We've got bank branches asking for a reception robot: a friendly figure of a receptionist in a long skirt, white and dark blue, who drives up to a visitor, bows, looks at them and offers a touchscreen. She takes a chip card and prints a 58 mm queue ticket. Plan for 40 a year. The banks' own facilities people will look after them with ordinary hand tools, and branch staff must change the paper roll with none.

She works indoors among people on polished floors, with door mats and the odd 1:12 ramp. I want 0.5 m/s, an 800 mm clear doorway passed without fuss, under 1.8 m tall and under 90 kg. Eight hours on a charge at 130 W average. The screen is fixed: the 23-inch touch display our software runs on, 520 x 335 x 34 mm, VESA 100 mount. With the screen at its lowest, someone in a wheelchair must reach all of the picture, so nothing to touch above 1,220 mm. Visitors press with 20 N and some will lean on it with 200 N; she mustn't tip or sag. I'd also like her to stand a sideways shove at the shoulder of a fifth of her weight. The bow should be 10 degrees or more, and the head should turn 40 degrees each way, nod and tilt. No cables on show and nowhere to trap a finger. She mustn't run into people or drive down a step. When someone hits the stop, or the battery dies, nothing may drop or roll away, but staff must still be able to push her aside.

We're a small robot builder: assembly benches, wiring and a modest machine shop. Around us are the usual suppliers for castings, machining, moulding, composites, sheet work, extrusions, welding, printing, forming, plating, paint and circuit boards.

The designer's answer:

**What a leaning visitor does**

The 200 N lean sizes most of the structure. With the screen fully offered, its lower edge is 554 mm ahead of the shoulder axis, so the hand gives 200 x 0.554 = 111 N m there. The arms and screen add about 33, which makes 144 N m. With the body bowed as well, the edge is about 583 mm ahead of the waist: 117 N m from the hand plus about 51 from the body's own weight, say 168 N m. Both joints must hold this with the power off.

A geared motor on each axis would need a brake and a gearbox for 168 N m inside a slim waist. A self-locking linear actuator on an 80 mm lever does it more simply. It pushes with 750 N and holds 2,500 N. At full bow the effective lever is 77 mm, so it lifts with 58 N m against 51 and holds 192 against 168. The screen's actuator works at 75 mm or more and holds 188 N m against 144.

The waist actuator only pushes; the body comes down by its own weight. Whatever is caught under the screen as she bows then bears about 102 N at most and can lift it by hand. The price is that nothing pulls the body down. Pushed backward, it leaves the nut and lands after 1 degree, with a heel on each side plate, on two stop screws 80 mm behind the axis.

**One shaft for two arms**

Elbow joints would add drives and achieve nothing, since the arms only carry the screen. They are rigid, and one cross shaft joins them, so one actuator tilts the screen from 10 to 35 degrees and the arms can't fight each other. Each arm is a 4 mm steel bracket. Flat plate is limp sideways, so a 30 x 20 x 1.5 box tube is welded along it.

Waist and shoulders share 6005 bearings, turned housings, hubs and levers. The shafts are C45, 25 mm in the bearings and 18 mm at the ends. Each hub carries torque through two 5 mm dowels. Holes drilled separately in hub and plate would never share that load, so they are drilled and reamed through both at once, and the two stay a numbered pair.

**Standing on a skirt's footprint**

The weight must sit low. The base plate is 8 mm steel, with the 10.5 kg battery on it. Four leaning 20 x 2 tubes carry a top plate at 711 mm, and the waist stands on that.

Two driven 175 mm wheels sit 85 mm ahead of the middle, with two swivel castors behind. Swivel castors in front would each sweep a 96 mm circle where the skirt has no depth to spare. The front gets two fixed castors instead, 3 mm off the floor, and three more guard the sides and tail. With rigidly mounted wheels that layout fails at a ramp: the front castors are 105 mm ahead of the axle, where a 1:12 slope has risen 8.8 mm, so they would lift the drive wheels. Each drive therefore hangs on a swing arm with 12 mm of droop. Its two springs press the tyre down with 2 x 120 x 58/120 = 116 N plus the drive's own weight. On a level floor the robot's weight holds the arm on its upper stop, so the body doesn't wallow.

A 60 W motor through 50:1 gives 60 rpm, or 0.55 m/s, and 8 N m at each wheel. The controller limits this to 4 N m, a total push of 8/0.0875 = 91 N. The ramp takes 80 x 9.81/12 = 65 N, before rolling resistance.

**A head that stays up**

A servo turns the neck through a 2:1 belt; two more nod and roll the head in a bent steel gimbal. They have no brakes, so a tension spring from a mast on the yoke balances the head about both axes. Pins in slots end the nod and roll, and take a push on the crown instead of the servos.

**Skins for forty robots**

Skirt, torso and screen housing are large, smooth shells. Injection tools that size make no sense for 40 sets. Hand-laid composite would work, but every shell needs long finishing. I vacuum form ABS, 3 to 3.5 mm thick, in halves with draft, and rout the openings. Forming gives no bosses, so lugs, sonar holders and seam tabs are sintered in PA12 and bonded inside. The head, arm covers and waist cover have undercuts and screw bosses; they are sintered too, with 2.5 mm walls in most places. Brackets and plates are laser-cut and, where needed, bent; those shapes change without tooling. Light rings are printed in opal resin.

The foot of the torso is curved about the waist axis, which keeps its gap to the waist cover near 3.5 mm through the bow.

**Wires, stops and eyes**

The pack holds 25.9 x 50 = 1,295 Wh. The stop button, bumpers, charging plug and brake switch open a safety relay, which drops two contactors in series. The wheel brakes close by spring and the computer stays on. The loom loops between two combs behind the waist axis; head leads climb the hollow neck shaft and screen leads run inside the left arm.

Eight sonars, a depth camera, two floor sensors under the screen and three drop sensors watch the way. Contact edges ring the hem, but the screen stands 89 mm ahead of them. She therefore drives only upright with the screen lowered, and halts 150 mm short of what she sees.

**Building and servicing**

The drives and battery go on the base plate first, then the welded frame, electronics and waist. The torso frame follows, then skirt and covers, arms, screen and head. A 220 x 240 mm hatch behind gives access to the main fuse block. For a new battery, the rear waist cover, rear skirt, rear lower cover, hold-down bar and rear angle come off, and the tail drop sensor's lead is unplugged and laid aside. The pack then slides out backward, lifted over that lead's 2 mm sleeve, while she stands on her wheels. The printer's own door opens through its lid.

**Check against the brief**

- Height: met, about 1,635 mm against 1,800.
- Mass: to be checked. I design to 75 kg; my tally of the parts is nearer 80 before cables. The wider base plate that the sideways shove needs adds nearly 4 (2 x 82 x 350 x 8 mm of steel), so all the changes must be weighed against the 90 allowed.
- Doorway: met for width. The widest span is 618 mm over screen and card module, at most 343 mm from the centreline. The wider skirt that the sideways shove needs makes it about 714, with 43 mm to spare on each side, so her steering is to be tested. She slows to 0.12 m/s within 0.6 m of anything she sees, and would creep through; between jambs the controller lets her do 0.3 m/s, but no more, as people step out from behind them and she then stops in about 0.12 m.
- Speed: met, 0.55 m/s on open floor against 0.5.
- Ramp and mats: not shown for the 1:12 ramp. At the 90 kg allowed it takes 90 x 9.81/12 = 74 N, which leaves 17 N of push for rolling resistance, only 2% of her weight. Sharp edges are missed from rest: the rear castors need about 160 N for a 5 mm mat edge and far more for a 10 mm sill, against 91 N of push, so the controller has her take them rolling and, once stopped at one, back off for a run-up. The motors' 8 N m would give 183 N: a higher torque limit for ramps and edges, or larger rear castors, must be worked out, and both ramp and mats tested.
- Eight hours: met with a fresh pack, 1,040 of 1,295 Wh. She parks herself at 10% charge, so a pack that has lost a tenth of its capacity only just lasts the day. After that it must be replaced, or a larger one fitted from the start.
- Display: met, 520 x 335 x 34 mm in a 550 x 388 housing, on VESA 100.
- Reach: met, the picture's top is at about 1,166 mm with the screen at its lowest, against 1,220.
- 200 N lean: both joints hold it. I estimate tipping at 224 N in the worst pose, a thin margin to be tested. A 20 N press is held too, as the body's weight resists about 55 N at the top of the screen. The controller keeps her upright while the screen is offered.
- Sideways shove: missed. A fifth of the weight, at 80 kg, is 157 N; 785 x 196/1,215 = 127 N is the best case, and springs and castor gaps bring it to about 104. It needs support 243 mm out to each side, plus the 196 - 104 x 1,215/785 = 35 mm that springs and gaps cost: wheels, side castors and skirt must move out by about 82 mm, making her 2 x (275 + 82) = 714 mm wide; to be tested.
- Bow and head: met, 15 degrees of bow against 10, 45 of pan each way against 40, 20 of nod and 15 of roll.
- Finger traps: met at the waist, whose 3.5 mm gap admits no finger, and between jaw and collar, missed beside the neck sleeve. The nod axis stands at 1,395 mm, the jaw reaches 87 mm below it at full nod and roll, and the collar ends at 1,280: that leaves 28 mm, and a finger needs 25. With the head 35 mm lower, the jaw would come within 4 mm of the collar at full nod, and full roll on top would make it touch. Beside the neck sleeve the head's opening is too tight: its front edge comes within 76 cos 20° - 53 sin 20° - 34 = 19 mm at full nod, and its sides within 72 cos 15° - 43 sin 15° - 41 = 17 mm at full roll. The stretch sleeve that the head's leads need must close this opening all round and keep fingers out. The controller also limits the torque; to be tested. The screen's actuator also pulls, so a screen being lowered can press on a lap with up to (1,000 x 0.075 + 29)/0.43 = 242 N, its stall force, near the bottom of its travel until the controller sees the current rise and takes the move back; to be tested. So the lap is missed. The actuator needs the waist's push-only nut, which leaves 29/0.43 = 67 N, and a stop at the top of its travel; a screen lifted off that nut could drop, so both must be worked out together with a damper at the shoulders.
- People and steps: missed, as the guard ahead of the screen is the controller's, not the safety relay's. Safety-rated sensors for people and steps must stop the wheels, and only the wheels, without the controller; their range is to be worked out.
- Stop or flat battery: met for holding the joints, 192 N m against 168 and 188 against 144; not shown for the wheels; missed for a body pushed back by hand. On the ramp each brake must hold 74 x 0.0875/2 = 3.2 N m at its wheel, which the motor's maker must confirm. About 55 N backward on the top of the screen still lifts the body off its nut, and it can drop. One-way dampers at waist and shoulders must keep a lifted body or screen from dropping; their force, size and place are to be worked out.
- Pushing aside: possible, by a key switch that frees the brakes, though the force to turn the 50:1 gearheads from the wheels is to be tested. A flat pack alone would leave the brakes shut, so a 0.35 Ah reserve battery on the upper hoop feeds that switch. The two brakes take 0.6 A, so it frees them for 0.35/0.6 = 0.58 hours, about 35 minutes.
- No visible cables: missed at the head's leads, which show behind the neck when she nods fully, and met elsewhere. A stretch sleeve must cover them; its cut and fastening, clear of the gimbal in every pose, are to be worked out.
- Tool-free paper change: met, the door opens by hand and the roll drops in.
- Card and ticket: met, with a bought chip card reader and a 58 mm ticket printer.
- Ordinary hand tools: met for covers, battery and main fuses, with hexagon keys; the joint bearings are bonded to their shafts and need a puller. That stays open: the banks must be asked whether their people can use one, or whether we change the bearings.
- Volume: the processes suit 40 a year; not costed.

Both controller boards also need an interference test.

The model below doesn't have the wider base and skirt, the screen's push-only nut and top stop, the dampers, the higher torque limit or larger rear castors, the safety-rated sensors or the stretch sleeve; they and all the tests come before release.

design.py (build123d, millimetres) builds the pieces and their assembly, and ends with product, the parts list, where each made piece names the folder of its shop programs. Its other words: bodies: what moves as one, the first standing still; joins: how the copies of a body hold; joints: a tree, each at 0 in the pose drawn; stops: copies that meet at the end of a range; loops: pins that close a linkage; couples: gears, screws, belts and cables; rolls: how it runs on the floor; springs: their two ends; cables: drawn only; order: each copy with the way it comes from, and how far; show: about six seconds of the product at work; along: threaded on before the wire is fixed; carries: the load of its use; yearly: how many are made in a year; spec: the ratings, loads, sizes and flows of such a product; drives: what moves each axis; tolerances: datums, sizes and fits that matter, by piece. Part 1 of 6:

FILE: design.py
"""Bank lobby reception robot: two driven wheels, a bowing waist, arms that tilt the screen, and a three-axis neck.

It faces -y; left and right are its own, so its left is +x.
"""
import functools
import math

from build123d import *


# ---------------------------------------------------------------- axes
WHEEL_D, WHEEL_W, TRACK, AXLE_Y = 175, 32, 400, -85
AXLE_Z = WHEEL_D / 2
WAIST_Y, WAIST_Z = 65, 770
SHOULDER_Y, SHOULDER_Z = 88, 1215
ARM_X, UPPER_ARM = 214, 232
NECK_Y, NOD_Z = 76, 1395  # high enough to leave a finger 25 mm between jaw and collar at full nod and roll
SCREEN_Y, SCREEN_Z, SCREEN_LEAN = -310, 1020, 11
HEAD_LEAN = 4

# ---------------------------------------------------------------- skin
DRAFT, PRINT_WALL, GLUE_GAP, SEAM_GAP = 2, 2.5, 0.15, 0.5
OVERSIZE = 0.06  # a formed wall is thicker where the screws of hatch, bezel and screen back seat; walls are drawn even
SKIRT_WALL, TORSO_WALL, COVER_WALL, BEZEL_WALL, BACK_WALL = 3.2, 3.2, 3.0, 3.3, 3.5  # as the sheets come off the tools
HEM_Z, SKIRT_TOP, HIP_TOP = 125, 754, 812
# z, half width, depth in front, depth behind, fullness in front, fullness behind
SKIRT_ROWS = [(95, 261, 250, 318, 4.6, 1.7), (125, 260, 252, 315, 4.4, 1.7), (200, 256, 257, 305, 3.8, 1.7), (300, 246, 260, 287, 3.1, 1.75),
              (400, 231, 251, 265, 2.65, 1.85), (500, 213, 232, 243, 2.3, 1.95), (600, 193, 192, 221, 2.0, 2.1), (650, 182, 155, 210, 2.1, 2.2),
              (700, 171, 118, 200, 2.3, 2.3), (750, 158, 103, 192, 2.6, 2.5), (785, 144, 93, 185, 2.6, 2.6), (803, 131, 76, 180, 2.5, 2.8),
              (816, 110, 40, 172, 2.4, 3)]
FACET_ROWS = [(95, 242, 4), (200, 241, 6), (300, 237, 8), (400, 228, 9), (500, 215, 8), (600, 199, 4), (816, 165, 0)]  # z, depth, hollow
FACET_HALF, FACET_BLEND = 80, 2.5
SKIRT_LAND, TORSO_LAND = 22, 28  # half widths of the flat strips that seat switches and screws
SONAR_Z, SONAR_PITCH, SONAR_HOLE = 165, 24, 14
SONARS = [(-1, 0), (-1, -0.53), (-1, 0.53), (-1, -0.75), (-1, 0.75), (1, -0.3), (1, 0.3), (1, 0)]  # front or rear half, place across it
HATCH_W, HATCH_Z, HATCH_R, HATCH_GAP, HATCH_LAP = 220, (290, 530), 3.2, 1.3, 14
HATCH_SCREWS = [(z, u) for z in (HATCH_Z[0] + 12, HATCH_Z[1] - 12) for u in (-0.2, 0.2)]
VENT_D, VENTS = 9, [(380 + 20 * row, 0.05 * column) for row in range(4) for column in range(-3, 4)]
GRILLE_SLOT, GRILLE_Z = (54, 5), [920 + 14 * k for k in range(11)]
PANEL_Z, STOP_Z, PANEL_HOLE = {"Main switch": 604, "Charging socket": 566, "Reset button": 642, "Brake switch": 680}, 1110, 22.3  # IEC 60947-5-1 panel holes
COVER_Z, COVER_R, COVER_DRAWN = 35, 12, 0.92  # the underside is drawn thinner than the wall
COVER_ROWS = [(COVER_Z, 22), (60, 12), (96, 1.8), (HEM_Z - 1, 0)]  # z, set in from the hem
BUMPER_Z, BUMPER_H, BUMPER_OUT = 110, 26, 15
TRIM_Z, TRIM_H, TRIM_OUT = 142, 8, 3
SEAM_TAB, SEAM_TAB_DROP, SEAM_TAB_PITCH = (36, 30, 3), 1, 40
SEAM_TAB_Z = {"skirt": (220, 440, 660), "torso": (825, 955, 1145)}  # the middle of each pair
HIP_SEAM_Y, HIP_EDGE = 70, [(-135, 695), (-50, 733), (70, 748), (215, 750)]  # its lower edge from the side
HIP_SCREWS, HIP_PEGS = ([(-114, y), (114, y)] for y in (10, 90))
HIP_BACK_Z, HIP_BACK_X, HIP_PEG_D = 768, 12, 6
DEPTH_Z, DEPTH_W, DEPTH_H, PANE_R, PANE_SUNK = 754, 172, 28, 415, 0.5
RIM_GAP, RIM_W, RIM_H = 3.5, 4.5, 3
DEPTH_Y, DEPTH_RISE, DEPTH_DIP, DEPTH_EARS, LENS_PITCH = -75, 7, 15, 94, 38  # it looks down, and sees the floor from 0.8 m ahead of the bumper
TORSO_Y, TORSO_Z, SPINE_T, WAIST_GAP = 80, (783, 1274), 8, 3.5
POST_D, POST_WAIST, POST_BACK, POST_CHEST = 10, 73, 94, 116
WAIST_DEEP, BACK_DEEP, CHEST_DEEP = (SPINE_T / 2 + post + TORSO_WALL for post in (POST_WAIST, POST_BACK, POST_CHEST))
# the foot of the torso is curved about the waist axis, so that its gap to the waist cover admits no finger at any bow
TORSO_ROWS = [(760, 98, 107, 89, 3.3, 2.8), (783, 98, 105.5, 88.5, 3.2, 2.75), (798, 98, 102, 85.5, 3.1, 2.65), (811, 98, 97, 81, 2.9, 2.5), (824, 98, 89, WAIST_DEEP, 2.65, 2.5),
              (840, 98, WAIST_DEEP, WAIST_DEEP, 2.4, 2.5), (860, 98, WAIST_DEEP, WAIST_DEEP, 2.5, 2.5), (900, 103, WAIST_DEEP, WAIST_DEEP, 2.5, 2.5),
              (980, 125, 97, 90, 2.5, 2.5), (1040, 143, 117, 99, 2.5, 2.5), (1085, 148, CHEST_DEEP, BACK_DEEP, 2.6, 2.6),
              (1130, 150, CHEST_DEEP, BACK_DEEP, 2.6, 2.6), (1180, 150, 112, BACK_DEEP, 2.7, 2.7), (1225, 149, 92, 95, 2.8, 2.8),
              (1255, 143, 72, 80, 2.8, 2.8), (1270, 128, 57, 63, 2.7, 2.7), (1280, 98, 40, 42, 2.5, 2.5)]
ARMHOLE, COLLAR_TOP, COLLAR_SCREW_X = 60, 1279, 29
NECKLINE, NECKLINE_Z, NECKLINE_BEAD = (86, 40), COLLAR_TOP - 1.5, (4, 2)
SOCKET_PROFILE = [(58, 112), (60, 146), (55, 165), (47, 174)]  # radius, x
BALL_R, BALL_X = 68, (177, 207, 259)  # x of its back, its equator and its crown
LIGHT_X, BALL_SCREW_R, BALL_HOOK_R, BARB = (187, 225), 38, 53, 0.7
UPPER_ARM_D, ELBOW_R, ELBOW_HALF, ELBOW_RING, FOREARM_SLANT = 72, 42, 41, (19, 29), 40
UPPER_ARM_SCREWS, FOREARM_SCREWS, CLAMP_SEAT = [(8, -100), (8, -165)], [(-110, 27), (-255, -23)], 5  # from the shoulder, from the elbow
# A mitred box tube is welded along the inside of each arm bracket, and keeps the screen from swaying
ARM_TUBE, ARM_TUBES = (30, 20, 1.5, 3), {"Upper arm tube": UPPER_ARM - 31, "Forearm tube": 338}  # width, depth, wall and corner radius; lengths from the elbow
CLAMP_GAP = 0.8  # left between the upper arm's halves, so that they grip the bracket before they meet
FOREARM_ROWS = [(-372, 48, 54, 4), (-345, 46, 52, 4), (-315, 35, 39, 3), (-285, 29, 33, 2.4), (-220, 32, 37, 2.3), (-110, 36, 42, 2.3), (-50, 35, 39, 2.3), (0, 33, 35, 2.3)]  # y, half width, half height, fullness
HOUSING_W, HOUSING_H, HOUSING_R, BEZEL_D, BEZEL_DRAFT, PICTURE = 550, 388, 24, 28, 3, (495, 310)
DISPLAY_SIZE, CARRIER_T, VESA, VESA_SEAT, VESA_HEAD = (520, 34, 335), 8, 100, 3.5, 8
CARRIER_Y = BEZEL_WALL + DISPLAY_SIZE[1]
HOUSING_D = CARRIER_Y + CARRIER_T + BACK_WALL
BEZEL_BOSSES = [(x, z) for x in (-225, 0, 225) for z in (-176, 176)]
WRIST_V, WRIST_W, WRIST_X, WRIST_PITCH, WRIST_GAP, BACK_SCREW_X = -29, 56, 185, 30, 1.5, 120
FLOOR_SENSOR, FLOOR_SENSOR_X, FLOOR_EYE, FLOOR_SCREWS = (42, 18, 14), 180, 13, [(-16, 0), (16, 0)]  # two look down through the bezel's underside
CARD_W, CARD_V, CARD_D, CARD_SCREWS, CARD_SCREW_Y = 68, (-153, -36), 44, (-130, -60), 18
READER_SIZE, READER_X = (56, 32, 130), 309
NECK_SIZE, NECK_TOP = (82, 68, 28), 1363
NECK_OPENING = ((-72, 72), (-76, 64))  # at full nod or roll its edge comes within about 17 mm of the sleeve, and a finger needs 25: the stretch sleeve must close it
# y from the nod axis, half width, chin, crown, fullness
HEAD_ROWS = [(-104, 100, -10, 180, 4.4), (-96, 109, -31, 201, 4.3), (-84, 115, -48, 219, 4), (-70, 118, -57, 230, 3.7), (-50, 120, -60, 236, 3.4), (-20, 120, -59, 238, 3.1),
             (15, 118, -52, 234, 2.8), (50, 108, -37, 220, 2.5), (80, 90, -13, 196, 2.3), (102, 66, 17, 166, 2.1), (115, 40, 47, 134, 2), (121, 14, 75, 105, 2)]
FACE_Y, FACE_Z, FACE_R, WINDOW_T, WINDOW_LAP = -98, 85, 500, 2, 4
FACE_SIZE, FACE_BEAD, BEAD_PROUD = (162, 210), (205, 248), 0.8
HEAD_SEAM_Y, CAMERA_Z, CAMERA_SLOT, CAMERA_Y, CAMERA_EARS = -56, 210, (60, 17), -77, 37
HEAD_SCREWS = [(x, FACE_Z + z) for x in (-97, 97) for z in (-66, 66)]
HEAD_CLEAR = 3.8  # the head screws' holes take up the pitch error of the two sintered shells
MASK_SCREWS = [(x, FACE_Z + z) for x in (-97, 97) for z in (-35, 35)]
FACE_SCREWS = [(x, FACE_Z + z) for x in (-60, 60) for z in (-50, 50)]
EAR_X, EAR_Y, EAR_Z, EAR_R, EAR_LENS_R, EAR_SCREW_R = 121, 2, 84, 56, 41, 47
PRINTER_X, PRINTER_Y, PRINTER_TOP, PRINTER_STRIP, CASE_T = (98, 242), (-168, -84), 711, 9, 1.5
FEED_BUTTON, FEED_BUTTON_D = (215, PRINTER_Y[0], 634), 12

# ---------------------------------------------------------------- base, all
PLATE_Z, PLATE_T = 70, 8
FLOOR_Z = PLATE_Z + PLATE_T
PLATE_NOSE, PLATE_TAIL = [(198, -220, 36)], [(236, 52, 60), (168, 195, 150), (50, 294, 60)]  # x, y, radius
GEAR_X, GEAR_T, GEAR_W, MOTOR_RISE, BRACKET_T = 170, 38, 80, 51, 4
GEAR_SCREWS = [(up, across) for up in (-25, 78) for across in (-30, 30)]
DOWEL_D, DOWEL_L, DOWEL_HOLE = 5, 12, 9  # ISO 2338, in reamed holes
# Each drive swings on a pivot that lies along the way of travel. The robot's weight, 280 N a wheel, holds it up against its two spring posts;
# where the front castors climb a mat or a ramp, the springs keep the tyre on the floor for 12 mm, with 140 to 120 N.
PIVOT_X, PIVOT_RISE, PIVOT_BAR, PIVOT_SHOULDER, PIVOT_PLAY, PIVOT_DOWEL_HOLE, SWING = 80, 12.5, 19, 10, 0.3, 7, 6
BRACKET_HALF, BUSH_D, BUSH_L, BUSH_FLANGE = 48, 10, 5.5, (15, 1)
PIVOT_Z, PIVOT_L = FLOOR_Z + PIVOT_RISE, 2 * (BRACKET_HALF + BUSH_FLANGE[1] + PIVOT_PLAY - PIVOT_SHOULDER)
PIVOT_SCREWS, PIVOT_DOWELS = ([(0, -y), (0, y)] for y in (14, 30))
PIVOT_SLOT = (7, DOWEL_D + 0.03)  # the block's rear dowel stands in a slot that points at the front one: it sets the wheel's toe, whatever the dowels' distance
SPRING_X, SPRING_Y, TAB_W, TAB_Z, SPRING_POST = 138, 67, 28, FLOOR_Z + 7.5, (12, 16, 24)  # the post's neck, guide and head
# wire, outside, active coils, free length, fitted length: each presses with 120 N
WHEEL_SPRING = (2.2, 22, 9, 75, 40)
POST_THREAD, POST_BORE, POST_SOCKET = 12, 8.2, 8
WHEEL_SHAFT_D, WHEEL_SEAT = 15, (TRACK - WHEEL_W) / 2 - GEAR_X
CASTORS, CASTOR_HOLES, CASTOR_D, CASTOR_TRAIL = [(-114, 176), (114, 176)], 48, 50, 23  # as far out as they can swivel inside the cover
# Five fixed castors just off the floor, at the rim of the underside, catch a sudden stop, a lean or a shove, and roll over a 10 mm sill.
TIP_SPOTS = {"right front": (-150, -190), "left front": (150, -190), "right side": (-196, 40), "left side": (196, 40), "tail": (0, 240)}
TIP_PLATE, TIP_HOLES, TIP_GAP = 54, 40, 3
DROP_SPOTS, DROP_SIZE, DROP_EARS, DROP_NECK = [(-197, -185), (197, -185), (0, 274)], (20, 12, 16), 14, 8  # for creeping and turning: in each tyre's lane, and astern
# a hoop behind each contact edge carries the cover, and takes a bump into the base plate through six standoffs
HOOP_RISE, HOOP_T, HOOP_W, HOOP_SEAM_Y, HOOP_NOSE_Y, WHEEL_ROOM_X = 30, 6, 42, 28, -196, 221
COVER_EDGES = {-1: [(WHEEL_ROOM_X, -165, 10), (207, -191, 10), (172, -205, 6), (164, -217, 5), (136, -217, 5), (128, -204, 6)],
               1: [(WHEEL_ROOM_X, 45, 80), (172, 156, 150), (85, 255, 100), (36, 282, 40)]}  # x, y and radius round the cover's open underside
HOOP_Z = FLOOR_Z + HOOP_RISE
HOOP_TOP = HOOP_Z + HOOP_T
HOOP_SCREWS = {side: [(s * x, y) for x, y in row for s in (-1, 1)] for side, row in ((-1, [(35, -207), (150, -207), (228, 18)]), (1, [(221, 48), (172, 160), (108, 232)]))}
COVER_POSTS, POST_COVER = [(-212, 80), (212, 80), (0, 262)], 32
BATTERY_SIZE, BATTERY_Y, BATTERY_PLAY, ANGLE_Y, ANGLE_HOLE, STAINLESS_T = (180, 255, 165), 100, 0.3, (10, 175), 18, 2
BAR_X, BAR_Y, PAD_SIZE, PAD_SQUEEZE = 98, 130, (170, 40, 6), 2  # the foam presses with about 400 N, four times the pack's weight
BATTERY_POSTS, POST_BATTERY = [(-BAR_X, BAR_Y), (BAR_X, BAR_Y)], BATTERY_SIZE[2] + PAD_SIZE[2] - PAD_SQUEEZE
TUBE_D, TUBE_WALL, FRAME_T, FOOT_T, FOOT_PITCH = 20, 2, 5, 8, 56
FOOT_DOWEL, FOOT_PLAY = (16, 10), 0.5  # two dowels guide the frame onto its screw holes; the play takes up the pitch error of the two jigs
FRAME_POSTS = {"front": ((80, -175), (80, -45)), "rear": ((168, 105), (95, 125))}  # at the foot, at the top
LOW_HOOP_Z, HIGH_HOOP_Z, TOP_PLATE_Z, TRAY_T, SHELF_T = 265, 587, 711, 6, 5
TRAY_Z, SHELF_Z, FRAME_TOP = LOW_HOOP_Z + FRAME_T, HIGH_HOOP_Z + FRAME_T, TOP_PLATE_Z + FRAME_T
TRAY_TOP = TRAY_Z + TRAY_T
TRAY_SCREWS = [(x, y) for x in (-118, 118) for y in (-30, 30)]
PC_HOLES, PC_SIZE, PC_Z = (212, 124), (190, 180, 55), 440  # it stands on the front tubes, so that the tray's terminals lie open
TRAY_LEADS = [(-110, 0), (110, 0)]
GROMMETS = {"Tray grommet": (20, 16, TRAY_T), "Hoop grommet": (20, 16, FRAME_T), "Arm grommet": (8, 5, BRACKET_T)}  # hole, bore, panel
SHELF_SCREWS, DRIVER_HOLE = [(122, -54), (138, -26)], 12
# bought modules on the tray: width, length, height, places
MODULES = {"Wheel driver": (54, 120, 32, [(-157, -10), (157, -10)]), "Converter": (44, 76, 30, [(-74, 40), (-26, 40)]), "Joint driver": (34, 76, 24, [(17, 40)]),
           "Safety relay": (23, 76, 48, [(49, 40)]), "Contactor": (32, 76, 42, [(80, 40)]), "Control converter": (24, 76, 24, [(65, -55)]), "Drive fuse block": (32, 76, 24, [(97, -55)])}
FUSE_BLOCK, FUSE_X, FUSE_Y = (32, 76, 24), 70, 155  # on a tongue of the lower hoop, just inside the hatch
LIMITER, LIMITER_X, CONTACTOR_X = (24, 76, 24), 38, 105  # the inrush limiter and the second contactor stand beside it
RESERVE, RESERVE_AT = (40, 100, 40), (96, 42)  # on the upper hoop; it frees the wheel brakes when the pack is flat
BASE_BOARD, BASE_BOARD_AT, UPPER_BOARD, UPPER_BOARD_Z, BOARD_EDGE, BOARD_T, STANDOFF = (140, 90), (-20, -52), (100, 80), 1090, 5, 1.6, 10
# keyed sockets, JST XH and PH, from each board's middle; on one board only sockets of the same pin-out take the same plug
BASE_SOCKETS = {"supply": (-53, 37), "computer": (-36, 37), "relay": (-17, 37), "bus": (14, 37), "waist encoder": (30, 37), "joint driver": (48, 37), "battery": (-5, 26),
                "right wheel": (-58, 10), "left wheel": (58, 10), **{f"sonar {n}": (x, -37) for n, x in zip((4, 2, 1, 3, 5), (-52, -39, 13, 39, 52))},
                "sonar 6": (-58, -20), "sonar 7": (58, -20), "sonar 8": (-58, -6), "drop 1": (-26, -37), "drop 2": (26, -37), "drop 3": (58, -6)}
UPPER_SOCKETS = {"bus": (-29, -32), "servos": (-13, -32), "right light": (3, -32), "ears": (17, -32), "left light": (31, -32), "shoulder encoder": (28, 32), "floor sensors": (40, -12)}
LUG_SEAT, PEG_D, PEG_PLAY = 7, 10, 0.6
# skirt lugs: half, x, y, and its peg, post or screws
FOOT_LUGS = {"front": (-1, (152, 192), (-250, -198), (172, -210)), "side": (1, (198, 262), (62, 100), COVER_POSTS[1]), "rear": (1, (-25, 25), (250, 320), COVER_POSTS[2])}
TOP_LUGS = {"front": (-1, (-45, 45), (-125, -60), [(-30, -68), (30, -68)]), "rear": (1, (-45, 45), (144, 205), [(-30, 152), (30, 152)])}

SHAFT_D, SHAFT_END_D, SLIP, END_WASHER = 25, 18, 0.03, (23, 8.4, 4)  # the end screw's 15 kN presses the hub on 170 mm2 of shoulder, with 90 MPa
KEYS = {SHAFT_END_D: (6, 6, 3.5), SHAFT_D: (8, 7, 4)}  # DIN 6885: width, height, depth in the shaft
BIG_BEARING, PAN_BEARING, IDLER_BEARING, PRESS = (25, 47, 12), (25, 37, 7), (8, 19, 6), 0.02  # 6005, 6805, 698, in N7 seats
HOUSING_SPIGOT, HOUSING_PCD, HOUSING_OUT, LASER_PLAY = 54, 64, 12, 0.4
END_PLAY, HUB_DRAW = 0.2, 0.5  # each hub overhangs its shaft end and is drawn against the shaft's step, clear of the bearing
SEAT_FLOOR, IDLER_SEAT = HOUSING_OUT - BIG_BEARING[2] - END_PLAY, IDLER_BEARING[2] + 0.5
HUB_L, HUB_FACE, HUB_SPIGOT, HUB_PCD, HUB_KEY, MID_KEY = 32, 10, 30, 43, 28, 36  # at 144 N m the keys press with 145 MPa in the hubs, 137 in the levers
CHEEK_X, CHEEK_T, CHEEK_HALF, CHEEK_PITCH = 32, 10, 38, 50
CHEEK_SLOT, CHEEK_CLEAR = (8, DOWEL_D + 0.2), 7  # the left cheek's dowel stands in a slot along the shaft, so that the bearings alone set the cheeks' distance
SIDE_X, SIDE_T, SIDE_Y = CHEEK_X + CHEEK_T + HOUSING_OUT + HUB_FACE, 6, (35, 131)
WAIST_HUB_X, ARM_HUB_X = SIDE_X - HUB_FACE, ARM_X - BRACKET_T / 2 - HUB_FACE
READER_SCREWS = [(-35, -7), (-35, 7)]  # below the axis, across
LEVER, LEVER_T, LEVER_HUB, LEVER_HUB_R, LEVER_TIP_R, PIN_D, CLEVIS_W, ACTUATOR_L = 80, 8, 40, 22, 10, 8, 25, 156
PIN_HOLE, WAIST_STROKE, TILT_STROKE = PIN_D + 0.05, 25, 40
# The waist actuator takes no pull: pushed back, the body lands with a heel of each side plate on a stop screw in the top plate.
# The screws are set and locked so that the heels land just after the actuator's end switch has opened, and before the end of its stroke.
LEAN_BACK, HEEL_Y, HEEL_Z, HEEL_TIP = 1, WAIST_Y + LEVER, WAIST_Z - 30, 8
HEEL_GAP, HEEL_STOPS = (LEVER + HEEL_TIP / 2) * math.tan(math.radians(LEAN_BACK)), [(s * (SIDE_X + SIDE_T / 2), HEEL_Y) for s in (-1, 1)]
HOUSING_X = SIDE_X + SIDE_T + HOUSING_OUT
# the screen is tilted as the waist is bowed: an actuator outside the right side plate pushes a second lever, which points forward and down
TILT_X, TILT_DIP, TILT_PIN = 99, 40, (TORSO_Y, 1022)
TILT_TIP = (SHOULDER_Y - LEVER * math.cos(math.radians(TILT_DIP)), SHOULDER_Z - LEVER * math.sin(math.radians(TILT_DIP)))
TILT_L, TILT_IN = math.dist(TILT_PIN, TILT_TIP), TILT_X - LEVER_T / 2
ANCHOR_SIZE, ANCHOR_Z, ANCHOR_HOLES = (50, 40, TILT_IN - SIDE_X - SIDE_T), 986, (32, 24)
SPINE_Z, SPINE_SCREWS = (835, 1172), (865, 1010, 1155)
LOOM_Y, LOOM_LANES = 118, {-2: (-24, -46), -1: (-12, -32), 0: (0, 0), 1: (12, 32), 2: (24, 46)}  # x in the lower and in the upper comb
COMB_T, COMB_SEAT, COMB_SLOT, COMB_Z = 12, 5, 6.4, 845
LOWER_COMB_SCREWS, UPPER_COMB_SCREWS = [(-37, 134), (37, 134)], [(-16, COMB_Z), (16, COMB_Z)]
SERVO_SHELF_Z, SERVO_SHELF_SCREWS, DECK_Z, DECK_SCREWS = 1184, (112, 124), 1258, (56, 120)
FRONT_POSTS, REAR_POSTS = ((18, 860, POST_WAIST), (18, 1108, POST_CHEST)), ((18, 880, POST_WAIST), (26, 1160, POST_BACK))  # x to each side, z, length
SPEAKER_Z, SPEAKER_PITCH, SPEAKER_CUT = (945, 1035), 63, 73
AMPLIFIER, AMPLIFIER_Z = (36, 76, 18), 985
SERVO_HUB, SERVO_HUB_Z = (24, 76, 18), 1088

# ---------------------------------------------------------------- neck, all
SERVO_X, SERVO_W, SERVO_H, HORN_T, HORN_D, HORN_PCD = (-15, 46), 40, 34, 4, 28, 20
SERVO_SCREWS = [(x, y) for x in (13, 39) for y in (-11, 11)]
BELT_PITCH, BELT_W, BELT_Z, BIG_TEETH, SMALL_TEETH, BELT_CENTRES = 3, 9, 1243, 48, 24, 57.35  # HTD 3M, 225 long
BELT_SLIDE, BELT_NOTCH = (-6, 1.5), (20, 113)  # with the servo slid forward, the belt passes over its pulley through the notch in the deck
PAN_SPIGOT, PAN_FLANGE_T, PAN_PCD, PAN_HOUSING_H, PAN_BORE, PAN_PILOT = 44, 5, 57, 83, 17, 22
PAN_COLUMN, PAN_STOP_Z, PAN_RIB = 23, 70, 27  # two screw heads on the column meet the sleeve's ribs at 48 degrees, before a hand can wring the leads
ADAPTER_D, FLAT_W, FLAT_DEPTH = 8, 6, 0.8  # flats for the pulleys' set screws
BRIDGE_T, BRIDGE_H, BRIDGE_R, BRIDGE_SCREWS = 4, 11.5, 12.5, [(-27, 13), (27, 13)]  # its bearing, just above the pulley, takes three quarters of the belt's pull off the servo
YOKE_Z, YOKE_BASE, YOKE_W, LEG_T, SPOT_FACE = 1351, 8, 28, 8, (6.5, 1)
YOKE_SCREWS, SLEEVE_SCREW_Y = [(x, y) for x in (-13, 13) for y in (-9, 9)], 19.5
GIMBAL_X, GIMBAL_Y, GIMBAL_T, IDLER_GAP, KEY_HOLE = -20, 23.5, 3, 3, 7  # x and y of the gimbal's inner faces
YOKE_X = (GIMBAL_X - GIMBAL_T - IDLER_GAP, GIMBAL_X + SERVO_H + HORN_T)
HEAD_PLATE_Y, HEAD_PLATE_T = -(GIMBAL_Y + GIMBAL_T + SERVO_H + HORN_T), 3
IDLER_PLATE_Y, HEAD_POSTS = GIMBAL_Y + GIMBAL_T + IDLER_GAP, [(-15, 62), (15, 62)]
# A pin in a slot of the gimbal ends each range. 110 N on the crown, which tips the robot, puts 810 N on it: 170 MPa in the pin, 125 in its seat, 670 N on the idler.
NOD, ROLL, STOP_R, STOP_PIN = 20, 15, 30, (6, 14)
STOP_SLOT, LEG_TOP = STOP_PIN[0] + 0.4, STOP_R + 10
# A spring from a mast on the yoke to the top of the head carrier balances the head, 1.5 N m times the sine of its lean, about both axes
# to within 0.1 N m, so that it stays where it is when the servos are off.
MAST_T, MAST_EYE_Z, MAST_SCREW_Z, HOOK_L = 3, 89, (-26, -12), 6
MAST_X = (-57, -45)  # its upright stands clear of the idler plate at full nod and roll together
SPRING_ANCHOR, SPRING_ANCHOR_Z, GROOVE = (8, 38), 175, (4, 3, 34)  # the groove's diameter, width and place

CLEAR = {3: 3.4, 4: 4.5, 5: 5.5, 6: 6.6, 8: 9}  # ISO 273 clearance holes
PITCH = {3: 0.5, 4: 0.7, 5: 0.8, 6: 1, 8: 1.25, 22: 1.5}
PILOT = 2.3  # for 2.9 mm thread-forming screws
X, Y, Z = Vector(1, 0, 0), Vector(0, 1, 0), Vector(0, 0, 1)
CUT, KEEP = Mode.SUBTRACT, Mode.INTERSECT
ON_BASE = (Align.CENTER, Align.CENTER, Align.MIN)


# ================================================================ features
def facing(point, way, across=None):
    """A place whose z points along way."""
    way = Vector(way).normalized()
    across = Vector(across) if across else X if abs(way.Z) > 0.9 else Z
    return Location(Plane(Vector(point), across - way * across.dot(way), way))


def spot(place, *point):
    return (place * Pos(*point)).position


def bolt_circle(pcd, count=4, start=45):
    return [(pcd / 2 * math.cos(a), pcd / 2 * math.sin(a)) for a in (math.radians(start + 360 * k / count) for k in range(count))]


def corners(w, h, x=0, y=0):
    return [(x + i * w / 2, y + j * h / 2) for i in (-1, 1) for j in (-1, 1)]


def block(xs, ys, zs, mode=Mode.ADD):
    with Locations(tuple(sum(span) / 2 for span in (xs, ys, zs))):
        Box(*(abs(b - a) for a, b in (xs, ys, zs)), mode=mode)


def bosses(d, points, way, length, mode=Mode.ADD):
    with Locations(*[facing(p, way) for p in points]):
        Cylinder(d / 2, length, align=ON_BASE, mode=mode)


def holes(d, points, way, depth):
    bosses(d, points, way, depth, CUT)


def rounds(d, points, mode=CUT):
    with Locations(*points):
        Circle(d / 2, mode=mode)


def window(xs, ys, r, mode=CUT):
    with Locations((sum(xs) / 2, sum(ys) / 2)):
        RectangleRounded(abs(xs[1] - xs[0]), abs(ys[1] - ys[0]), r, mode=mode)


def outline(points):
    """A polygon through (x, y, corner radius)."""
    if sum(a[0] * b[1] - a[1] * b[0] for a, b in zip(points, [*points[1:], points[0]])) < 0:
        points = points[::-1]
    with BuildSketch() as sketch:
        Polygon(*[p[:2] for p in points], align=None)
        for x, y, r in points:
            if r:
                fillet(sketch.vertices().sort_by_distance((x, y, 0))[0], r)
    return sketch.sketch


def both_sides(points):
    return [*points, *((-p[0], *p[1:]) for p in reversed(points))]


def turned(profile, mode=Mode.ADD):
    """Revolves (radius, z) corners about z."""
    with BuildSketch(Plane.XZ) as half:
        Polygon(*profile, align=None)
    revolve(half.sketch, Axis.Z, mode=mode)


def hook(place, length, width=10, thick=2):
    """A snap arm along z; its barb points to +x and catches at z = 0, on a 60 degree ramp that lets go when it is prised."""
    with BuildSketch(Plane(place * Rot(90, 0, 0))) as side:
        Polygon((-thick, -4), (-0.6, -4), (BARB + 0.2, -1), (BARB + 0.2, -0.4), (0, 0.1), (0, length), (-thick, length), align=None)
    extrude(side.sketch, width / 2, both=True)


# ================================================================ sculpted surfaces
def eased(rows, x):
    """The rows' values at x, on curves that never overshoot them."""
    k = max(0, min(len(rows) - 2, sum(r[0] <= x for r in rows) - 1))
    step = rows[k + 1][0] - rows[k][0]
    t, values = (x - rows[k][0]) / step, []
    for c in range(1, len(rows[0])):
        rates = [(rows[j + 1][c] - rows[j][c]) / (rows[j + 1][0] - rows[j][0]) for j in (max(k - 1, 0), k, min(k + 1, len(rows) - 2))]
        p, q = (2 * a * b / (a + b) if a * b > 0 else 0 for a, b in zip(rates, rates[1:]))
        values.append((1 + 2 * t) * (1 - t) ** 2 * rows[k][c] + t * t * (3 - 2 * t) * rows[k + 1][c] + step * t * (1 - t) * ((1 - t) * p - t * q))
    return values


def steps(a, b, count):
    return tuple(a + (b - a) * k / count for k in range(count + 1))


def oval(turn, n):
    """A point of the unit oval of fullness n: 2 is a circle, 6 nearly a square."""
    c, s = math.cos(turn), math.sin(turn)
    r = (abs(c) ** n + abs(s) ** n) ** (-1 / n)
    return r * c, r * s


def half_point(rows, land, side, z, u):
    """On the front (side -1) or rear (1) half of a body at height z; u runs from -1 at one seam to 1 at the other."""
    half, front, rear, n_front, n_rear = eased(rows, z)
    flat = 0.6 * land / half
    if abs(u) < flat:
        return Vector(land * u / flat, side * (front if side < 0 else rear), z)
    deep, wide = oval((abs(u) - flat) / (1 - flat) * math.pi / 2, n_front if side < 0 else n_rear)
    y = deep * (front if side < 0 else rear)
    return Vector(math.copysign(land + (half - land - y * math.tan(math.radians(DRAFT))) * wide, u), side * y, z)


def skirt(side, z, u):
    """The skirt and hips; the front is cut back to an arched, hollow facet."""
    p = half_point(SKIRT_ROWS, SKIRT_LAND * (side > 0), side, z, u)
    deep, hollow = eased(FACET_ROWS, z)
    proud = -p.Y - deep + hollow * math.exp(-(p.X / FACET_HALF) ** 2)
    return p + Y * FACET_BLEND * math.log1p(math.exp(proud / FACET_BLEND))


def torso(side, z, u):
    return half_point(TORSO_ROWS, TORSO_LAND, side, z, u)


def normal(form, side, z, u):
    return ((form(side, z + 0.5, u) - form(side, z - 0.5, u)).cross(form(side, z, u + 0.002) - form(side, z, u - 0.002)) * side).normalized()


def beneath(form, side, z, u, depth):
    """The point at height z that lies depth under the surface."""
    level, side = z, -1 if abs(u) == 1 else side  # the halves share their seam
    for _ in range(5 if depth else 1):
        p = form(side, level, u) - normal(form, side, level, u) * depth
        level += z - p.Z
    return Vector(p.X, 0 if abs(u) == 1 else p.Y, z)


def on_skin(form, side, z, u=0):
    return facing(form(side, z, u), normal(form, side, z, u))


def curve(points):
    return Edge.make_spline(points, parameters=list(range(len(points))))


def half_curve(form, side, z, depth, gap=0):
    return curve([beneath(form, side, z, u, depth) + Y * (side * gap / 2 * (abs(u) == 1)) for u in steps(-1, 1, 44)])


@functools.cache
def body(form, heights, depth=0, side=0):
    """The solid that lies depth under the skin: whole, or its front or rear half."""
    wires = []
    for z in heights:
        first = half_curve(form, side or -1, z, depth)
        wires.append(Wire([first, Edge.make_line(first @ 1, first @ 0) if side else half_curve(form, 1, z, depth)]))
    return Solid.make_loft(wires)


def band(outer, inner):
    return Face(Wire([outer, Edge.make_line(outer @ 1, inner @ 1), inner, Edge.make_line(inner @ 0, outer @ 0)]))


def wall_sections(form, side, heights, outer, inner):
    return [band(half_curve(form, side, z, outer, SEAM_GAP), half_curve(form, side, z, inner, SEAM_GAP)) for z in heights]


def hem_curve(side, z, inset):
    """The hem's outline at another height, set in by inset."""
    points = []
    for u in steps(-1, 1, 36):
        n = X * u if abs(u) == 1 else normal(skirt, side, HEM_Z, u)
        p = skirt(side, HEM_Z, u) - Vector(n.X, n.Y).normalized() * inset
        points.append(Vector(p.X, p.Y, z))
    return curve(points)


def oval_section(y, half, low, high, n):
    points = [oval(math.pi * (k / 16 - 0.44), n) for k in range(32)]
    return Wire([Edge.make_spline([Vector(half * c, y, (low + high) / 2 + (high - low) / 2 * s) for c, s in points], periodic=True, parameters=list(range(33)))])


SKIRT_HEIGHTS = steps(HEM_Z, SKIRT_TOP, 42)
TORSO_HEIGHTS = (*steps(TORSO_ROWS[0][0], 870, 11), *steps(880, 1240, 24), 1253, 1264, 1270, TORSO_Z[1])


# ================================================================ lower cover, skirt and waist cover
def cover_body(depth=0, top=HEM_Z - 1):
    """The tub under the hem, depth under its outer face."""
    foot = COVER_Z + COVER_R * (1 - math.sin(math.radians(22)))
    centre = eased(COVER_ROWS, foot)[0] + COVER_R * math.cos(math.radians(22))
    rings = [(COVER_Z + COVER_R - (COVER_R - COVER_DRAWN * depth) * math.sin(a), centre - (COVER_R - depth) * math.cos(a)) for a in map(math.radians, (88, 66, 44, 22))]
    for z in steps(foot + 6, top, 12):
        inset = eased(COVER_ROWS, min(z, HEM_Z - 1))[0] - max(z - HEM_Z + 1, 0) * math.tan(math.radians(BEZEL_DRAFT))
        rings.append((z, inset + depth * math.hypot(1, eased(COVER_ROWS, z + 0.5)[0] - eased(COVER_ROWS, z - 0.5)[0])))
    return Solid.make_loft([Wire([hem_curve(side, z, inset).trim(t, t + 0.5) for side in (-1, 1) for t in (0, 0.5)]) for z, inset in rings])


def cover_opening(side):
    """Each half is an apron without a floor, and slides on past the wheels"""
    with BuildSketch() as sketch:
        add(outline(both_sides([(WHEEL_ROOM_X, -15 * side, 6), *COVER_EDGES[side]])))
        if side > 0:
            sweep_d = 2 * CASTOR_TRAIL + CASTOR_D + 2
            rounds(sweep_d, CASTORS, Mode.ADD)
            fillet([v for v in sketch.vertices() if any(abs(math.dist(tuple(v)[:2], p) - sweep_d / 2) < 0.01 for p in CASTORS)], 10)
    return sketch.sketch


BUMPER_LEAD, BUMPER_LEADS = 6, {side: facing(hem_curve(side, HOOP_Z - 5, 1) @ 0.5, Y * side) for side in (-1, 1)}


def make_lower_cover(side):
    with BuildPart() as cover:
        add(cover_body())
        add(cover_body(COVER_WALL, HEM_Z + 3), mode=CUT)
        block((-300, 300), (side * SEAM_GAP / 2, side * 350), (0, HEM_Z), KEEP)
        extrude(cover_opening(side), PLATE_Z, mode=CUT)
        with Locations(BUMPER_LEADS[side]):
            Cylinder(BUMPER_LEAD / 2, 12, mode=CUT)
    return cover.part


def hem_plan(inset):
    """The whole hem from above, set in by inset and drawn in arcs for the laser."""
    with BuildSketch() as sketch:
        with BuildLine():
            for side in (-1, 1):
                points = hem_curve(side, 0, inset).positions(steps(0, 1, 48))
                for k in range(0, 48, 2):
                    ThreePointArc(*points[k:k + 3])
        make_face()
    return sketch.sketch


def make_bumper_hoop(side):
    x, y = FOOT_LUGS["front" if side < 0 else "rear"][3]
    with BuildPart() as hoop:
        with BuildSketch():
            add(hem_plan(eased(COVER_ROWS, HOOP_Z)[0] + COVER_WALL + GLUE_GAP))
            if side < 0:
                window((-WHEEL_ROOM_X, WHEEL_ROOM_X), (HOOP_NOSE_Y, 100), 36)
                rounds(PEG_D + PEG_PLAY, [(-x, y), (x, y)])
            else:
                add(hem_plan(HOOP_W), mode=CUT)
                window((x - 12, x + 12), (y - 10, y + 30), 6, Mode.ADD)
                rounds(CLEAR[4], COVER_POSTS)
            window((-300, 300), (HOOP_SEAM_Y + side, side * 350), 1, KEEP)
            rounds(CLEAR[6], HOOP_SCREWS[side])
        extrude(amount=HOOP_T)
    return hoop.part


def make_bumper(side):
    """A length of hollow contact edge, as it lies on the lower cover."""
    sections = []
    for turn in steps(-75, 75, 8):
        z = BUMPER_Z + BUMPER_H / 2 * math.sin(math.radians(turn))
        inset = eased(COVER_ROWS, z)[0]
        sections.append(band(hem_curve(side, z, -BUMPER_OUT * math.cos(math.radians(turn))), hem_curve(side, z, inset - 0.05)))
    with BuildPart() as bumper:
        loft(sections)
    return bumper.part


def make_hem_trim(side):
    """The half-round bead above the hem."""
    turns = [math.radians(turn) for turn in steps(-70, 70, 4)]
    with BuildPart() as trim:
        loft([wall_sections(skirt, side, [TRIM_Z + TRIM_H / 2 * math.sin(a)], -TRIM_OUT * math.cos(a), -0.05)[0] for a in turns])
    return trim.part


def seam_places(form, wall, side):
    """Inside both seams, where the tabs of the front or the rear half sit: x runs up the seam, z outward."""
    places, depth = [], wall + GLUE_GAP / 2  # of the ridge; the glue line widens from there
    for hand in (-1, 1):
        for middle in SEAM_TAB_Z[form.__name__]:
            z = middle + side * SEAM_TAB_PITCH / 2
            low, at, high = (beneath(form, -1, z + k * SEAM_TAB[0] / 2, hand, depth) for k in (-1, 0, 1))
            front, rear = (half_curve(form, half, z, depth) for half in (-1, 1))
            ends = [edge @ (0.5 + hand * (0.5 - SEAM_TAB[1] / 2 / edge.length)) for edge in (front, rear)]
            innermost = min(at, (low + high) / 2, key=lambda p: abs(p.X))
            places.append(facing(innermost, (ends[1] - ends[0]).cross(high - low) * hand, high - low))
    return places


def make_seam_tab():
    """Bonded to one half shell, it laps behind the other; they stand in pairs, one on each half, so that neither edge can pass the other"""
    length, w, t = SEAM_TAB
    with BuildPart() as tab:
        with BuildSketch(Plane.YZ):
            Polygon((0, 0), *both_sides([(2 - w / 2, -SEAM_TAB_DROP), (-w / 2, -2 * SEAM_TAB_DROP), (-w / 2, -SEAM_TAB_DROP - t)]), align=None)
        extrude(amount=length / 2, both=True)
    return tab.part


def sonar_places(side):
    return [on_skin(skirt, side, SONAR_Z, u) for half, u in SONARS if half == side]


def skirt_holes(side):
    """Diameter and place of each hole that is drilled square to the skirt."""
    sonar = [(SONAR_HOLE, place * Pos(0, y)) for place in sonar_places(side) for y in (-SONAR_PITCH / 2, SONAR_PITCH / 2)]
    return sonar + [(PANEL_HOLE, on_skin(skirt, 1, z)) for z in PANEL_Z.values() if side > 0]


def skirt_openings(side):
    with BuildSketch(Plane.XZ) as sketch:
        if side < 0:  # the printer's corner sits in the first, the depth sensor looks through the second
            add(outline([(PRINTER_X[0] - 3, SHELF_Z - 3, 5.5), (180, SHELF_Z - 3, 5.5), (164, 655, 40), (138, PRINTER_TOP + 3, 5.5), (PRINTER_X[0] - 3, PRINTER_TOP + 3, 5.5)]))
            window((-DEPTH_EARS - 10, DEPTH_EARS + 10), (DEPTH_Z - 20, SKIRT_TOP + 20), 6, Mode.ADD)
        else:
            window((-HATCH_W / 2, HATCH_W / 2), HATCH_Z, HATCH_R, Mode.ADD)
    return sketch.sketch


def make_skirt(side):
    with BuildPart() as shell:
        loft(wall_sections(skirt, side, SKIRT_HEIGHTS, 0, SKIRT_WALL))
        extrude(skirt_openings(side), 350, dir=Y * side, mode=CUT)
        for d in {d for d, _ in skirt_holes(side)}:
            with Locations(*[place for size, place in skirt_holes(side) if size == d]):
                Cylinder(d / 2, 16, mode=CUT)
    return shell.part


def trim_to_hatch(grow):
    block((-HATCH_W / 2 - grow, HATCH_W / 2 + grow), (0, 350), (HATCH_Z[0] - grow, HATCH_Z[1] + grow), KEEP)


HATCH_HEIGHTS = steps(HATCH_Z[0] - 30, HATCH_Z[1] + 30, 12)
HATCH_PLACES, VENT_PLACES = ([on_skin(skirt, 1, z, u) for z, u in spots] for spots in (HATCH_SCREWS, VENTS))


def make_hatch():
    with BuildPart() as hatch:
        loft(wall_sections(skirt, 1, HATCH_HEIGHTS, 0, SKIRT_WALL))
        trim_to_hatch(-HATCH_GAP)
        with Locations(*VENT_PLACES):
            Cylinder(VENT_D / 2, 16, mode=CUT)
        with Locations(*HATCH_PLACES):
            Cylinder(CLEAR[4] / 2, 16, mode=CUT)
    return hatch.part


def make_hatch_ledge(end):
    """Bonded behind the lower (0) or upper (1) edge of the opening."""
    inward = 1 - 2 * end
    heights = sorted((HATCH_Z[end] - HATCH_LAP * inward, HATCH_Z[end] + 22 * inward))
    with BuildPart() as ledge:
        loft(wall_sections(skirt, 1, steps(*heights, 3), SKIRT_WALL + GLUE_GAP, SKIRT_WALL + 7))
        trim_to_hatch(HATCH_LAP - 1)
        with Locations(*HATCH_PLACES[2 * end:2 * end + 2]):
            Cylinder(2.5, 30, mode=CUT)  # M4 inserts
    return ledge.part

def make_foot_lug(which, hand=1):
    """The front skirt drops onto its hoop with two pegs. The rear one slides on with three forks, and is screwed to the last post through the hatch"""
    side, xs, ys, (x, y) = FOOT_LUGS[which]
    top, slot = HOOP_TOP + POST_COVER, (POST_D + PEG_PLAY) / 2
    with BuildPart() as lug:
        block(xs, ys, (HEM_Z + 3, HEM_Z + 19))
        add(body(skirt, SKIRT_HEIGHTS[:5], SKIRT_WALL + GLUE_GAP, side), mode=KEEP)
        if which == "rear":
            block((x - 12, x + 12), (ys[0], y + 12), (HEM_Z + 3, top + LUG_SEAT))
            holes(CLEAR[4], [(x, y, top)], Z, LUG_SEAT)
        if side < 0:
            bosses(18, [(x, y, HOOP_TOP)], Z, HEM_Z + 5 - HOOP_TOP)
            bosses(PEG_D, [(x, y, HOOP_TOP)], -Z, HOOP_T)
            chamfer(lug.edges().sort_by(Axis.Z)[0], 1.5)
        else:
            with BuildSketch(Plane((x, y, top))):
                add(outline(both_sides([(slot + 3, ys[0] - y - 1, 0), (slot, ys[0] - y + 5, 0), (slot, slot, slot - 1)])))
            extrude(amount=-POST_COVER, mode=CUT)
        if hand < 0:
            mirror(about=Plane.YZ, mode=Mode.REPLACE)
    return lug.part


def make_top_lug(which):
    side, xs, ys, screws = TOP_LUGS[which]
    with BuildPart() as lug:
        block(xs, ys, (FRAME_TOP, FRAME_TOP + 15))
        add(body(skirt, SKIRT_HEIGHTS[-7:], SKIRT_WALL + GLUE_GAP, side), mode=KEEP)
        if side > 0:  # an upright for the rear waist cover's screws
            block((-HIP_BACK_X - 8, HIP_BACK_X + 8), (177, 185), (FRAME_TOP, HIP_BACK_Z + 6))
            for d, depth, mode in ((11, 9, Mode.ADD), (5, 20, CUT)):  # M4 inserts
                with Locations(*[place * Pos(0, 0, -HIP_IN - GLUE_GAP - depth) for place in HIP_BACK_PLACES]):
                    Cylinder(d / 2, depth, align=ON_BASE, mode=mode)
        holes(CLEAR[5], [(x, y, FRAME_TOP) for x, y in screws], Z, 15)
        holes(11, [(x, y, FRAME_TOP + LUG_SEAT) for x, y in screws], Z, 15)
    return lug.part


SONAR_DEEP, SONAR_SCREWS = 14, [(-13, 0), (13, 0)]


def make_sonar_holder():
    with BuildPart() as holder:
        block((-17, 17), (-23, 23), (-SONAR_DEEP, 1))
        bosses(130, [(-20, 0, -65)], X, 40, KEEP)  # crowned to lie in the hem's tightest corner
        holes(16.4, [(0, y, 1) for y in (-SONAR_PITCH / 2, SONAR_PITCH / 2)], -Z, 20)
        holes(PILOT, [(x, y, -SONAR_DEEP) for x, y in SONAR_SCREWS], Z, 10)
    return holder.part


def hip_body(depth):
    return body(skirt, (*steps(692, 784, 8), 793, 800, 805, HIP_TOP - 3 - depth), depth)


HIP_IN, HIP_OUT = -0.6, -3.2  # the waist cover laps over the skirt
HIP_BACK_PLACES = [on_skin(skirt, 1, HIP_BACK_Z) * Pos(0, s * HIP_BACK_X) for s in (-1, 1)]
DEPTH_PLACE = facing((0, DEPTH_Y, DEPTH_Z + DEPTH_RISE), (-Y).rotate(Axis.X, DEPTH_DIP))
PANE = on_skin(skirt, -1, DEPTH_Z) * Pos(0, 0, -HIP_OUT - PANE_SUNK) * Rot(-90, 0, 0)  # x up the waist window, y into it, z along it


def depth_slot(grow=0):
    with BuildSketch() as sketch:
        SlotOverall(DEPTH_W + 2 * grow, DEPTH_H + 2 * grow, rotation=90)
    return sketch.sketch


def pane_layer(grow, outer, inner):
    """The waist window's outline, grown, between two depths behind its curved face."""
    with BuildPart() as layer:
        extrude(Plane.XZ * depth_slot(grow), 30, both=True)
        with Locations(Location((0, PANE_R, 0), (0, 90, 0))):
            Cylinder(PANE_R - outer, 100, mode=KEEP)
            Cylinder(PANE_R - inner, 100, mode=CUT)
    return layer.part


def make_waist_cover(side):
    feet = [(x, y, FRAME_TOP) for x, y in (HIP_SCREWS if side < 0 else HIP_PEGS)]
    ears, sight = [spot(DEPTH_PLACE, 0, y) for y in (-DEPTH_EARS, DEPTH_EARS)], Plane(DEPTH_PLACE).z_dir
    with BuildPart() as room:
        add(hip_body(HIP_IN))
        holes(14, feet, Z, 120)
        if side < 0:
            holes(9, ears, sight, 60)
            add(PANE * pane_layer(2.5, -5, WINDOW_T + 2), mode=CUT)  # the window's ledge
    with BuildPart() as rim:  # raised round the window, outside the sensor's view
        add(pane_layer(RIM_GAP + RIM_W, -RIM_H, WINDOW_T + 4))
        add(pane_layer(RIM_GAP, -20, 20), mode=CUT)
        fillet(rim.faces().sort_by_distance(((DEPTH_H + RIM_W) / 2 + RIM_GAP, -RIM_H, 0))[0].edges(), 1)
    with BuildPart() as cover:
        add(hip_body(HIP_OUT))
        if side < 0:
            add(PANE * rim.part)
        with BuildSketch(Plane.YZ):
            with BuildLine():
                Spline(*HIP_EDGE)
                Polyline(HIP_EDGE[-1], (HIP_EDGE[-1][0], HIP_TOP + 10), (HIP_EDGE[0][0], HIP_TOP + 10), HIP_EDGE[0])
            make_face()
        extrude(amount=250, both=True, mode=KEEP)
        block((-250, 250), (HIP_SEAM_Y + 0.2 * side, 300 * side), (650, 850), KEEP)
        add(room.part, mode=CUT)
        bosses(13, feet, Z, 40)
        add(Pos(0, TORSO_Y) * body(torso, steps(WAIST_Z, HIP_TOP + 8, 5), -WAIST_GAP), mode=CUT)
        if side < 0:
            holes(CLEAR[4], feet, Z, 10)
            holes(9, [(x, y, z + 5) for x, y, z in feet], Z, 120)
            add(PANE * pane_layer(-2.5, -5, 10), mode=CUT)
            with Locations(*[DEPTH_PLACE * Pos(0, s * LENS_PITCH / 2, 12.3) for s in (-1, 1)]):  # baffles between projector and receivers
                Box(DEPTH_H - 8, 2, 24, align=ON_BASE)
            add(PANE * pane_layer(0.3, -20, WINDOW_T + 0.1), mode=CUT)
            holes(PILOT, ears, sight, 10)
        else:  # it stands on two pegs and is screwed from behind
            bosses(HIP_PEG_D, feet, -Z, FRAME_T)
            chamfer(cover.edges().group_by(Axis.Z)[0], 1)
            with Locations(*HIP_BACK_PLACES):
                Cylinder(CLEAR[4] / 2, 12, mode=CUT)
    return cover.part


def make_waist_window():
    return pane_layer(0, 0, WINDOW_T)


# ================================================================ printer box
PRINTER_FLOOR = SHELF_Z + SHELF_T
PRINTER_MID = (sum(PRINTER_X) / 2, sum(PRINTER_Y) / 2)
WING_SCREW = (200, -135)
CASE_SCREWS = [(PRINTER_X[1], PRINTER_MID[1], z) for z in (PRINTER_FLOOR + 30, PRINTER_TOP - 25)]
LID_SCREWS = [(PRINTER_X[1] - 22, PRINTER_Y[1], z) for z in (PRINTER_FLOOR + 30, PRINTER_TOP - 25)]
DOOR_W, DOOR_L, DOOR_R, DOOR_OPEN = 68, 45, 3, 105  # the printer's own door over its 58 x 40 roll; the ticket leaves at its front edge
DOOR = Pos(PRINTER_MID[0], PRINTER_Y[1] - 14, PRINTER_TOP - 3 - DOOR_R)  # its hinge
DOOR_FRAME = ((-DOOR_W / 2 - 5, DOOR_W / 2 + 5), (-DOOR_L - 6, 6))


def bent(points, t, r):
    """The section of a sheet whose outer face follows points; it turns left at each corner, with inside radius r."""
    ways = [(Vector(b) - Vector(a)).normalized() for a, b in zip(points, points[1:])]
    lefts = [Vector(-w.Y, w.X) * t for w in ways]
    inner = [Vector(p) + shift for p, shift in zip(points, [lefts[0], *(a + b for a, b in zip(lefts, lefts[1:])), lefts[-1]])]
    bend = [0, *[1] * (len(points) - 2), 0]
    return outline([(*p, (r + t) * k) for p, k in zip(points, bend)] + [(p.X, p.Y, r * k) for p, k in zip(inner[::-1], bend)])


def make_printer_shelf():
    (x0, x1), (y0, y1) = PRINTER_X, PRINTER_Y
    with BuildPart() as shelf:
        with BuildSketch():
            add(outline([(x0, y0 - 2, 2), (x1 + 3, y0 - 2, 2), (x1 + 3, y1, 2), (x0 + 58, y1, 3), (x0 + 58, -16, 4), (x0, -16, 4)]))
            rounds(CLEAR[5], SHELF_SCREWS)
            rounds(CLEAR[6], [WING_SCREW])
            rounds(6.4, [(x0 + 30, WING_SCREW[1])])  # for the printer's locating foot
        extrude(amount=SHELF_T)
    return shelf.part


def make_printer_case():
    (x0, x1), (y0, y1) = PRINTER_X, PRINTER_Y
    with BuildPart() as case:
        with BuildSketch(Plane.XY.offset(PRINTER_FLOOR + PRINTER_STRIP)):
            add(bent([(x0, y1), (x0, y0), (x1, y0), (x1, y1)], CASE_T, CASE_T))
        extrude(amount=PRINTER_TOP - PRINTER_FLOOR - PRINTER_STRIP)
        holes(CLEAR[3], CASE_SCREWS, -X, CASE_T)
        holes(FEED_BUTTON_D + 2, [FEED_BUTTON], Y, CASE_T)
    return case.part


def make_printer_lid():
    """The printer's door opens through it, so that the roll is changed in place, without a tool."""
    (x0, x1), (y0, y1) = PRINTER_X, PRINTER_Y
    with BuildPart() as lid:
        with BuildSketch(Plane.YZ.offset(x0 + 2)):
            add(bent([(y1, PRINTER_FLOOR + PRINTER_STRIP), (y1, PRINTER_TOP - 3), (y0 + 3, PRINTER_TOP - 3)], CASE_T, CASE_T))
        extrude(amount=x1 - x0 - 4)
        with BuildSketch(Plane(DOOR)):
            window(*[(low - 0.5, high + 0.5) for low, high in DOOR_FRAME], 1, Mode.ADD)
        extrude(amount=DOOR_R, mode=CUT)
        holes(CLEAR[3], LID_SCREWS, -Y, CASE_T)
        holes(16, [(x0 + 20, y1, PRINTER_FLOOR + 32)], -Y, CASE_T)  # lead
    return lid.part


# ================================================================ torso covers
def torso_holes(side):
    """Diameter, x and z of the holes through the flat strip."""
    screws = [(CLEAR[4], x, z) for out, z, _ in (FRONT_POSTS if side < 0 else REAR_POSTS) for x in (-out, out)]
    return screws + [(PANEL_HOLE, 0, STOP_Z)] * (side > 0)


ARMHOLE_Y = (SHOULDER_Y - TORSO_Y - ARMHOLE / 2, SHOULDER_Y - TORSO_Y + ARMHOLE / 2)
ARMHOLE_Z = (SHOULDER_Z - ARMHOLE / 2, SHOULDER_Z + ARMHOLE / 2)


def grille():
    with BuildSketch(Plane.XZ) as sketch:
        with Locations(*[(0, z) for z in GRILLE_Z]):
            SlotOverall(*GRILLE_SLOT)
    return sketch.sketch


def make_torso_shell(side):
    with BuildPart() as shell:
        loft(wall_sections(torso, side, TORSO_HEIGHTS, 0, TORSO_WALL))
        split(bisect_by=Plane.XY.offset(TORSO_Z[0]))
        block((-200, 200), ARMHOLE_Y, ARMHOLE_Z, CUT)
        for d in {d for d, _, _ in torso_holes(side)}:
            holes(d, [(x, 0, z) for size, x, z in torso_holes(side) if size == d], Y * side, 150)
        if side < 0:
            extrude(grille(), 150, dir=-Y, mode=CUT)  # speaker grille
    return shell.part


def make_collar():
    y, seat = NECK_Y - TORSO_Y, DECK_Z + PAN_FLANGE_T
    posts = [(x, y) for x in (-COLLAR_SCREW_X, COLLAR_SCREW_X)]
    with BuildPart() as collar:
        add(body(torso, steps(TORSO_Z[1] + 0.4, COLLAR_TOP, 3)))
        extrude(Face(Wire([half_curve(torso, side, TORSO_Z[1] + 1.4, 0) for side in (-1, 1)])), 10, both=True, mode=KEEP)  # a rim, not a feather edge
        with BuildSketch(Plane.XY.offset(NECKLINE_Z)):
            Ellipse(*NECKLINE)
        extrude(amount=2, mode=CUT)
        bosses(10, [(x, y, seat) for x, y in posts], Z, TORSO_Z[1] + 1 - seat)
        holes(49, [(0, y, seat)], Z, 30)
        holes(CLEAR[3], [(x, y, seat) for x, y in posts], Z, 30)
        holes(6.2, [(x, y, seat + 12) for x, y in posts], Z, 30)
    return collar.part


def make_neckline_bead():
    w, h = NECKLINE_BEAD
    with BuildPart() as bead:
        with BuildSketch():
            Ellipse(*[r - 0.3 for r in NECKLINE])
            Ellipse(*[r - 0.3 - w for r in NECKLINE], mode=CUT)
        extrude(amount=h)
        fillet(bead.edges().group_by(Axis.Z)[-1], h / 2)
    return bead.part


def socket_body(depth):
    axis, (_, root), (_, end) = facing((0, SHOULDER_Y - TORSO_Y, SHOULDER_Z), X), SOCKET_PROFILE[0], SOCKET_PROFILE[-1]
    with BuildPart() as solid:
        with BuildSketch(Plane(axis * Rot(90, 0, 0))):
            with BuildLine():
                flank = Spline(*[(r - depth, x - depth) for r, x in SOCKET_PROFILE])
                Polyline(flank @ 1, (0, end - depth), (0, root - depth), flank @ 0)
            make_face()
        revolve(axis=Axis(axis.position, X))
    return solid.part


def make_shoulder_socket(side, hand):
    """Half of the torso's blue end. It is bonded to its shell and comes off with it, past the arm."""
    heights = TORSO_HEIGHTS[-14:] + (COLLAR_TOP,)
    with BuildPart() as room:
        add(socket_body(PRINT_WALL))
        add(body(torso, heights, -PRINT_WALL), mode=CUT)
    with BuildPart() as socket:
        add(socket_body(0))
        add(room.part, mode=CUT)
        add(body(torso, heights, -GLUE_GAP), mode=CUT)
        holes(52, [(0, SHOULDER_Y - TORSO_Y, SHOULDER_Z)], X, 200)
        block((0, 200), (side * SEAM_GAP / 2, side * 100), (SHOULDER_Z - 80, SHOULDER_Z + 80), KEEP)
        if hand < 0:
            mirror(about=Plane.YZ, mode=Mode.REPLACE)
    return socket.part


# ================================================================ arms: z of the shoulder's pieces is the shoulder axis, x is up
@functools.cache
def ball(depth=0):
    with BuildPart() as solid:
        back, middle, crown = BALL_X
        with BuildSketch(Plane.XZ):
            with Locations((0, middle)):
                Ellipse(BALL_R - depth, crown - middle - depth)
            with Locations((0, back + depth)):
                Rectangle(100, 100, align=Align.MIN, mode=KEEP)
        revolve(axis=Axis.Z)
    return solid.part


ARM_IN, ARM_OUT, ARM_W, WEB_T, LIGHT_LEAD = ARM_X - BRACKET_T / 2, ARM_X + BRACKET_T / 2, 44, 3, 35
BALL_SCREWS = bolt_circle(2 * BALL_SCREW_R, 3, 0)
BALL_HOOKS = [Rot(0, 0, 120 * k) for k in range(3)]
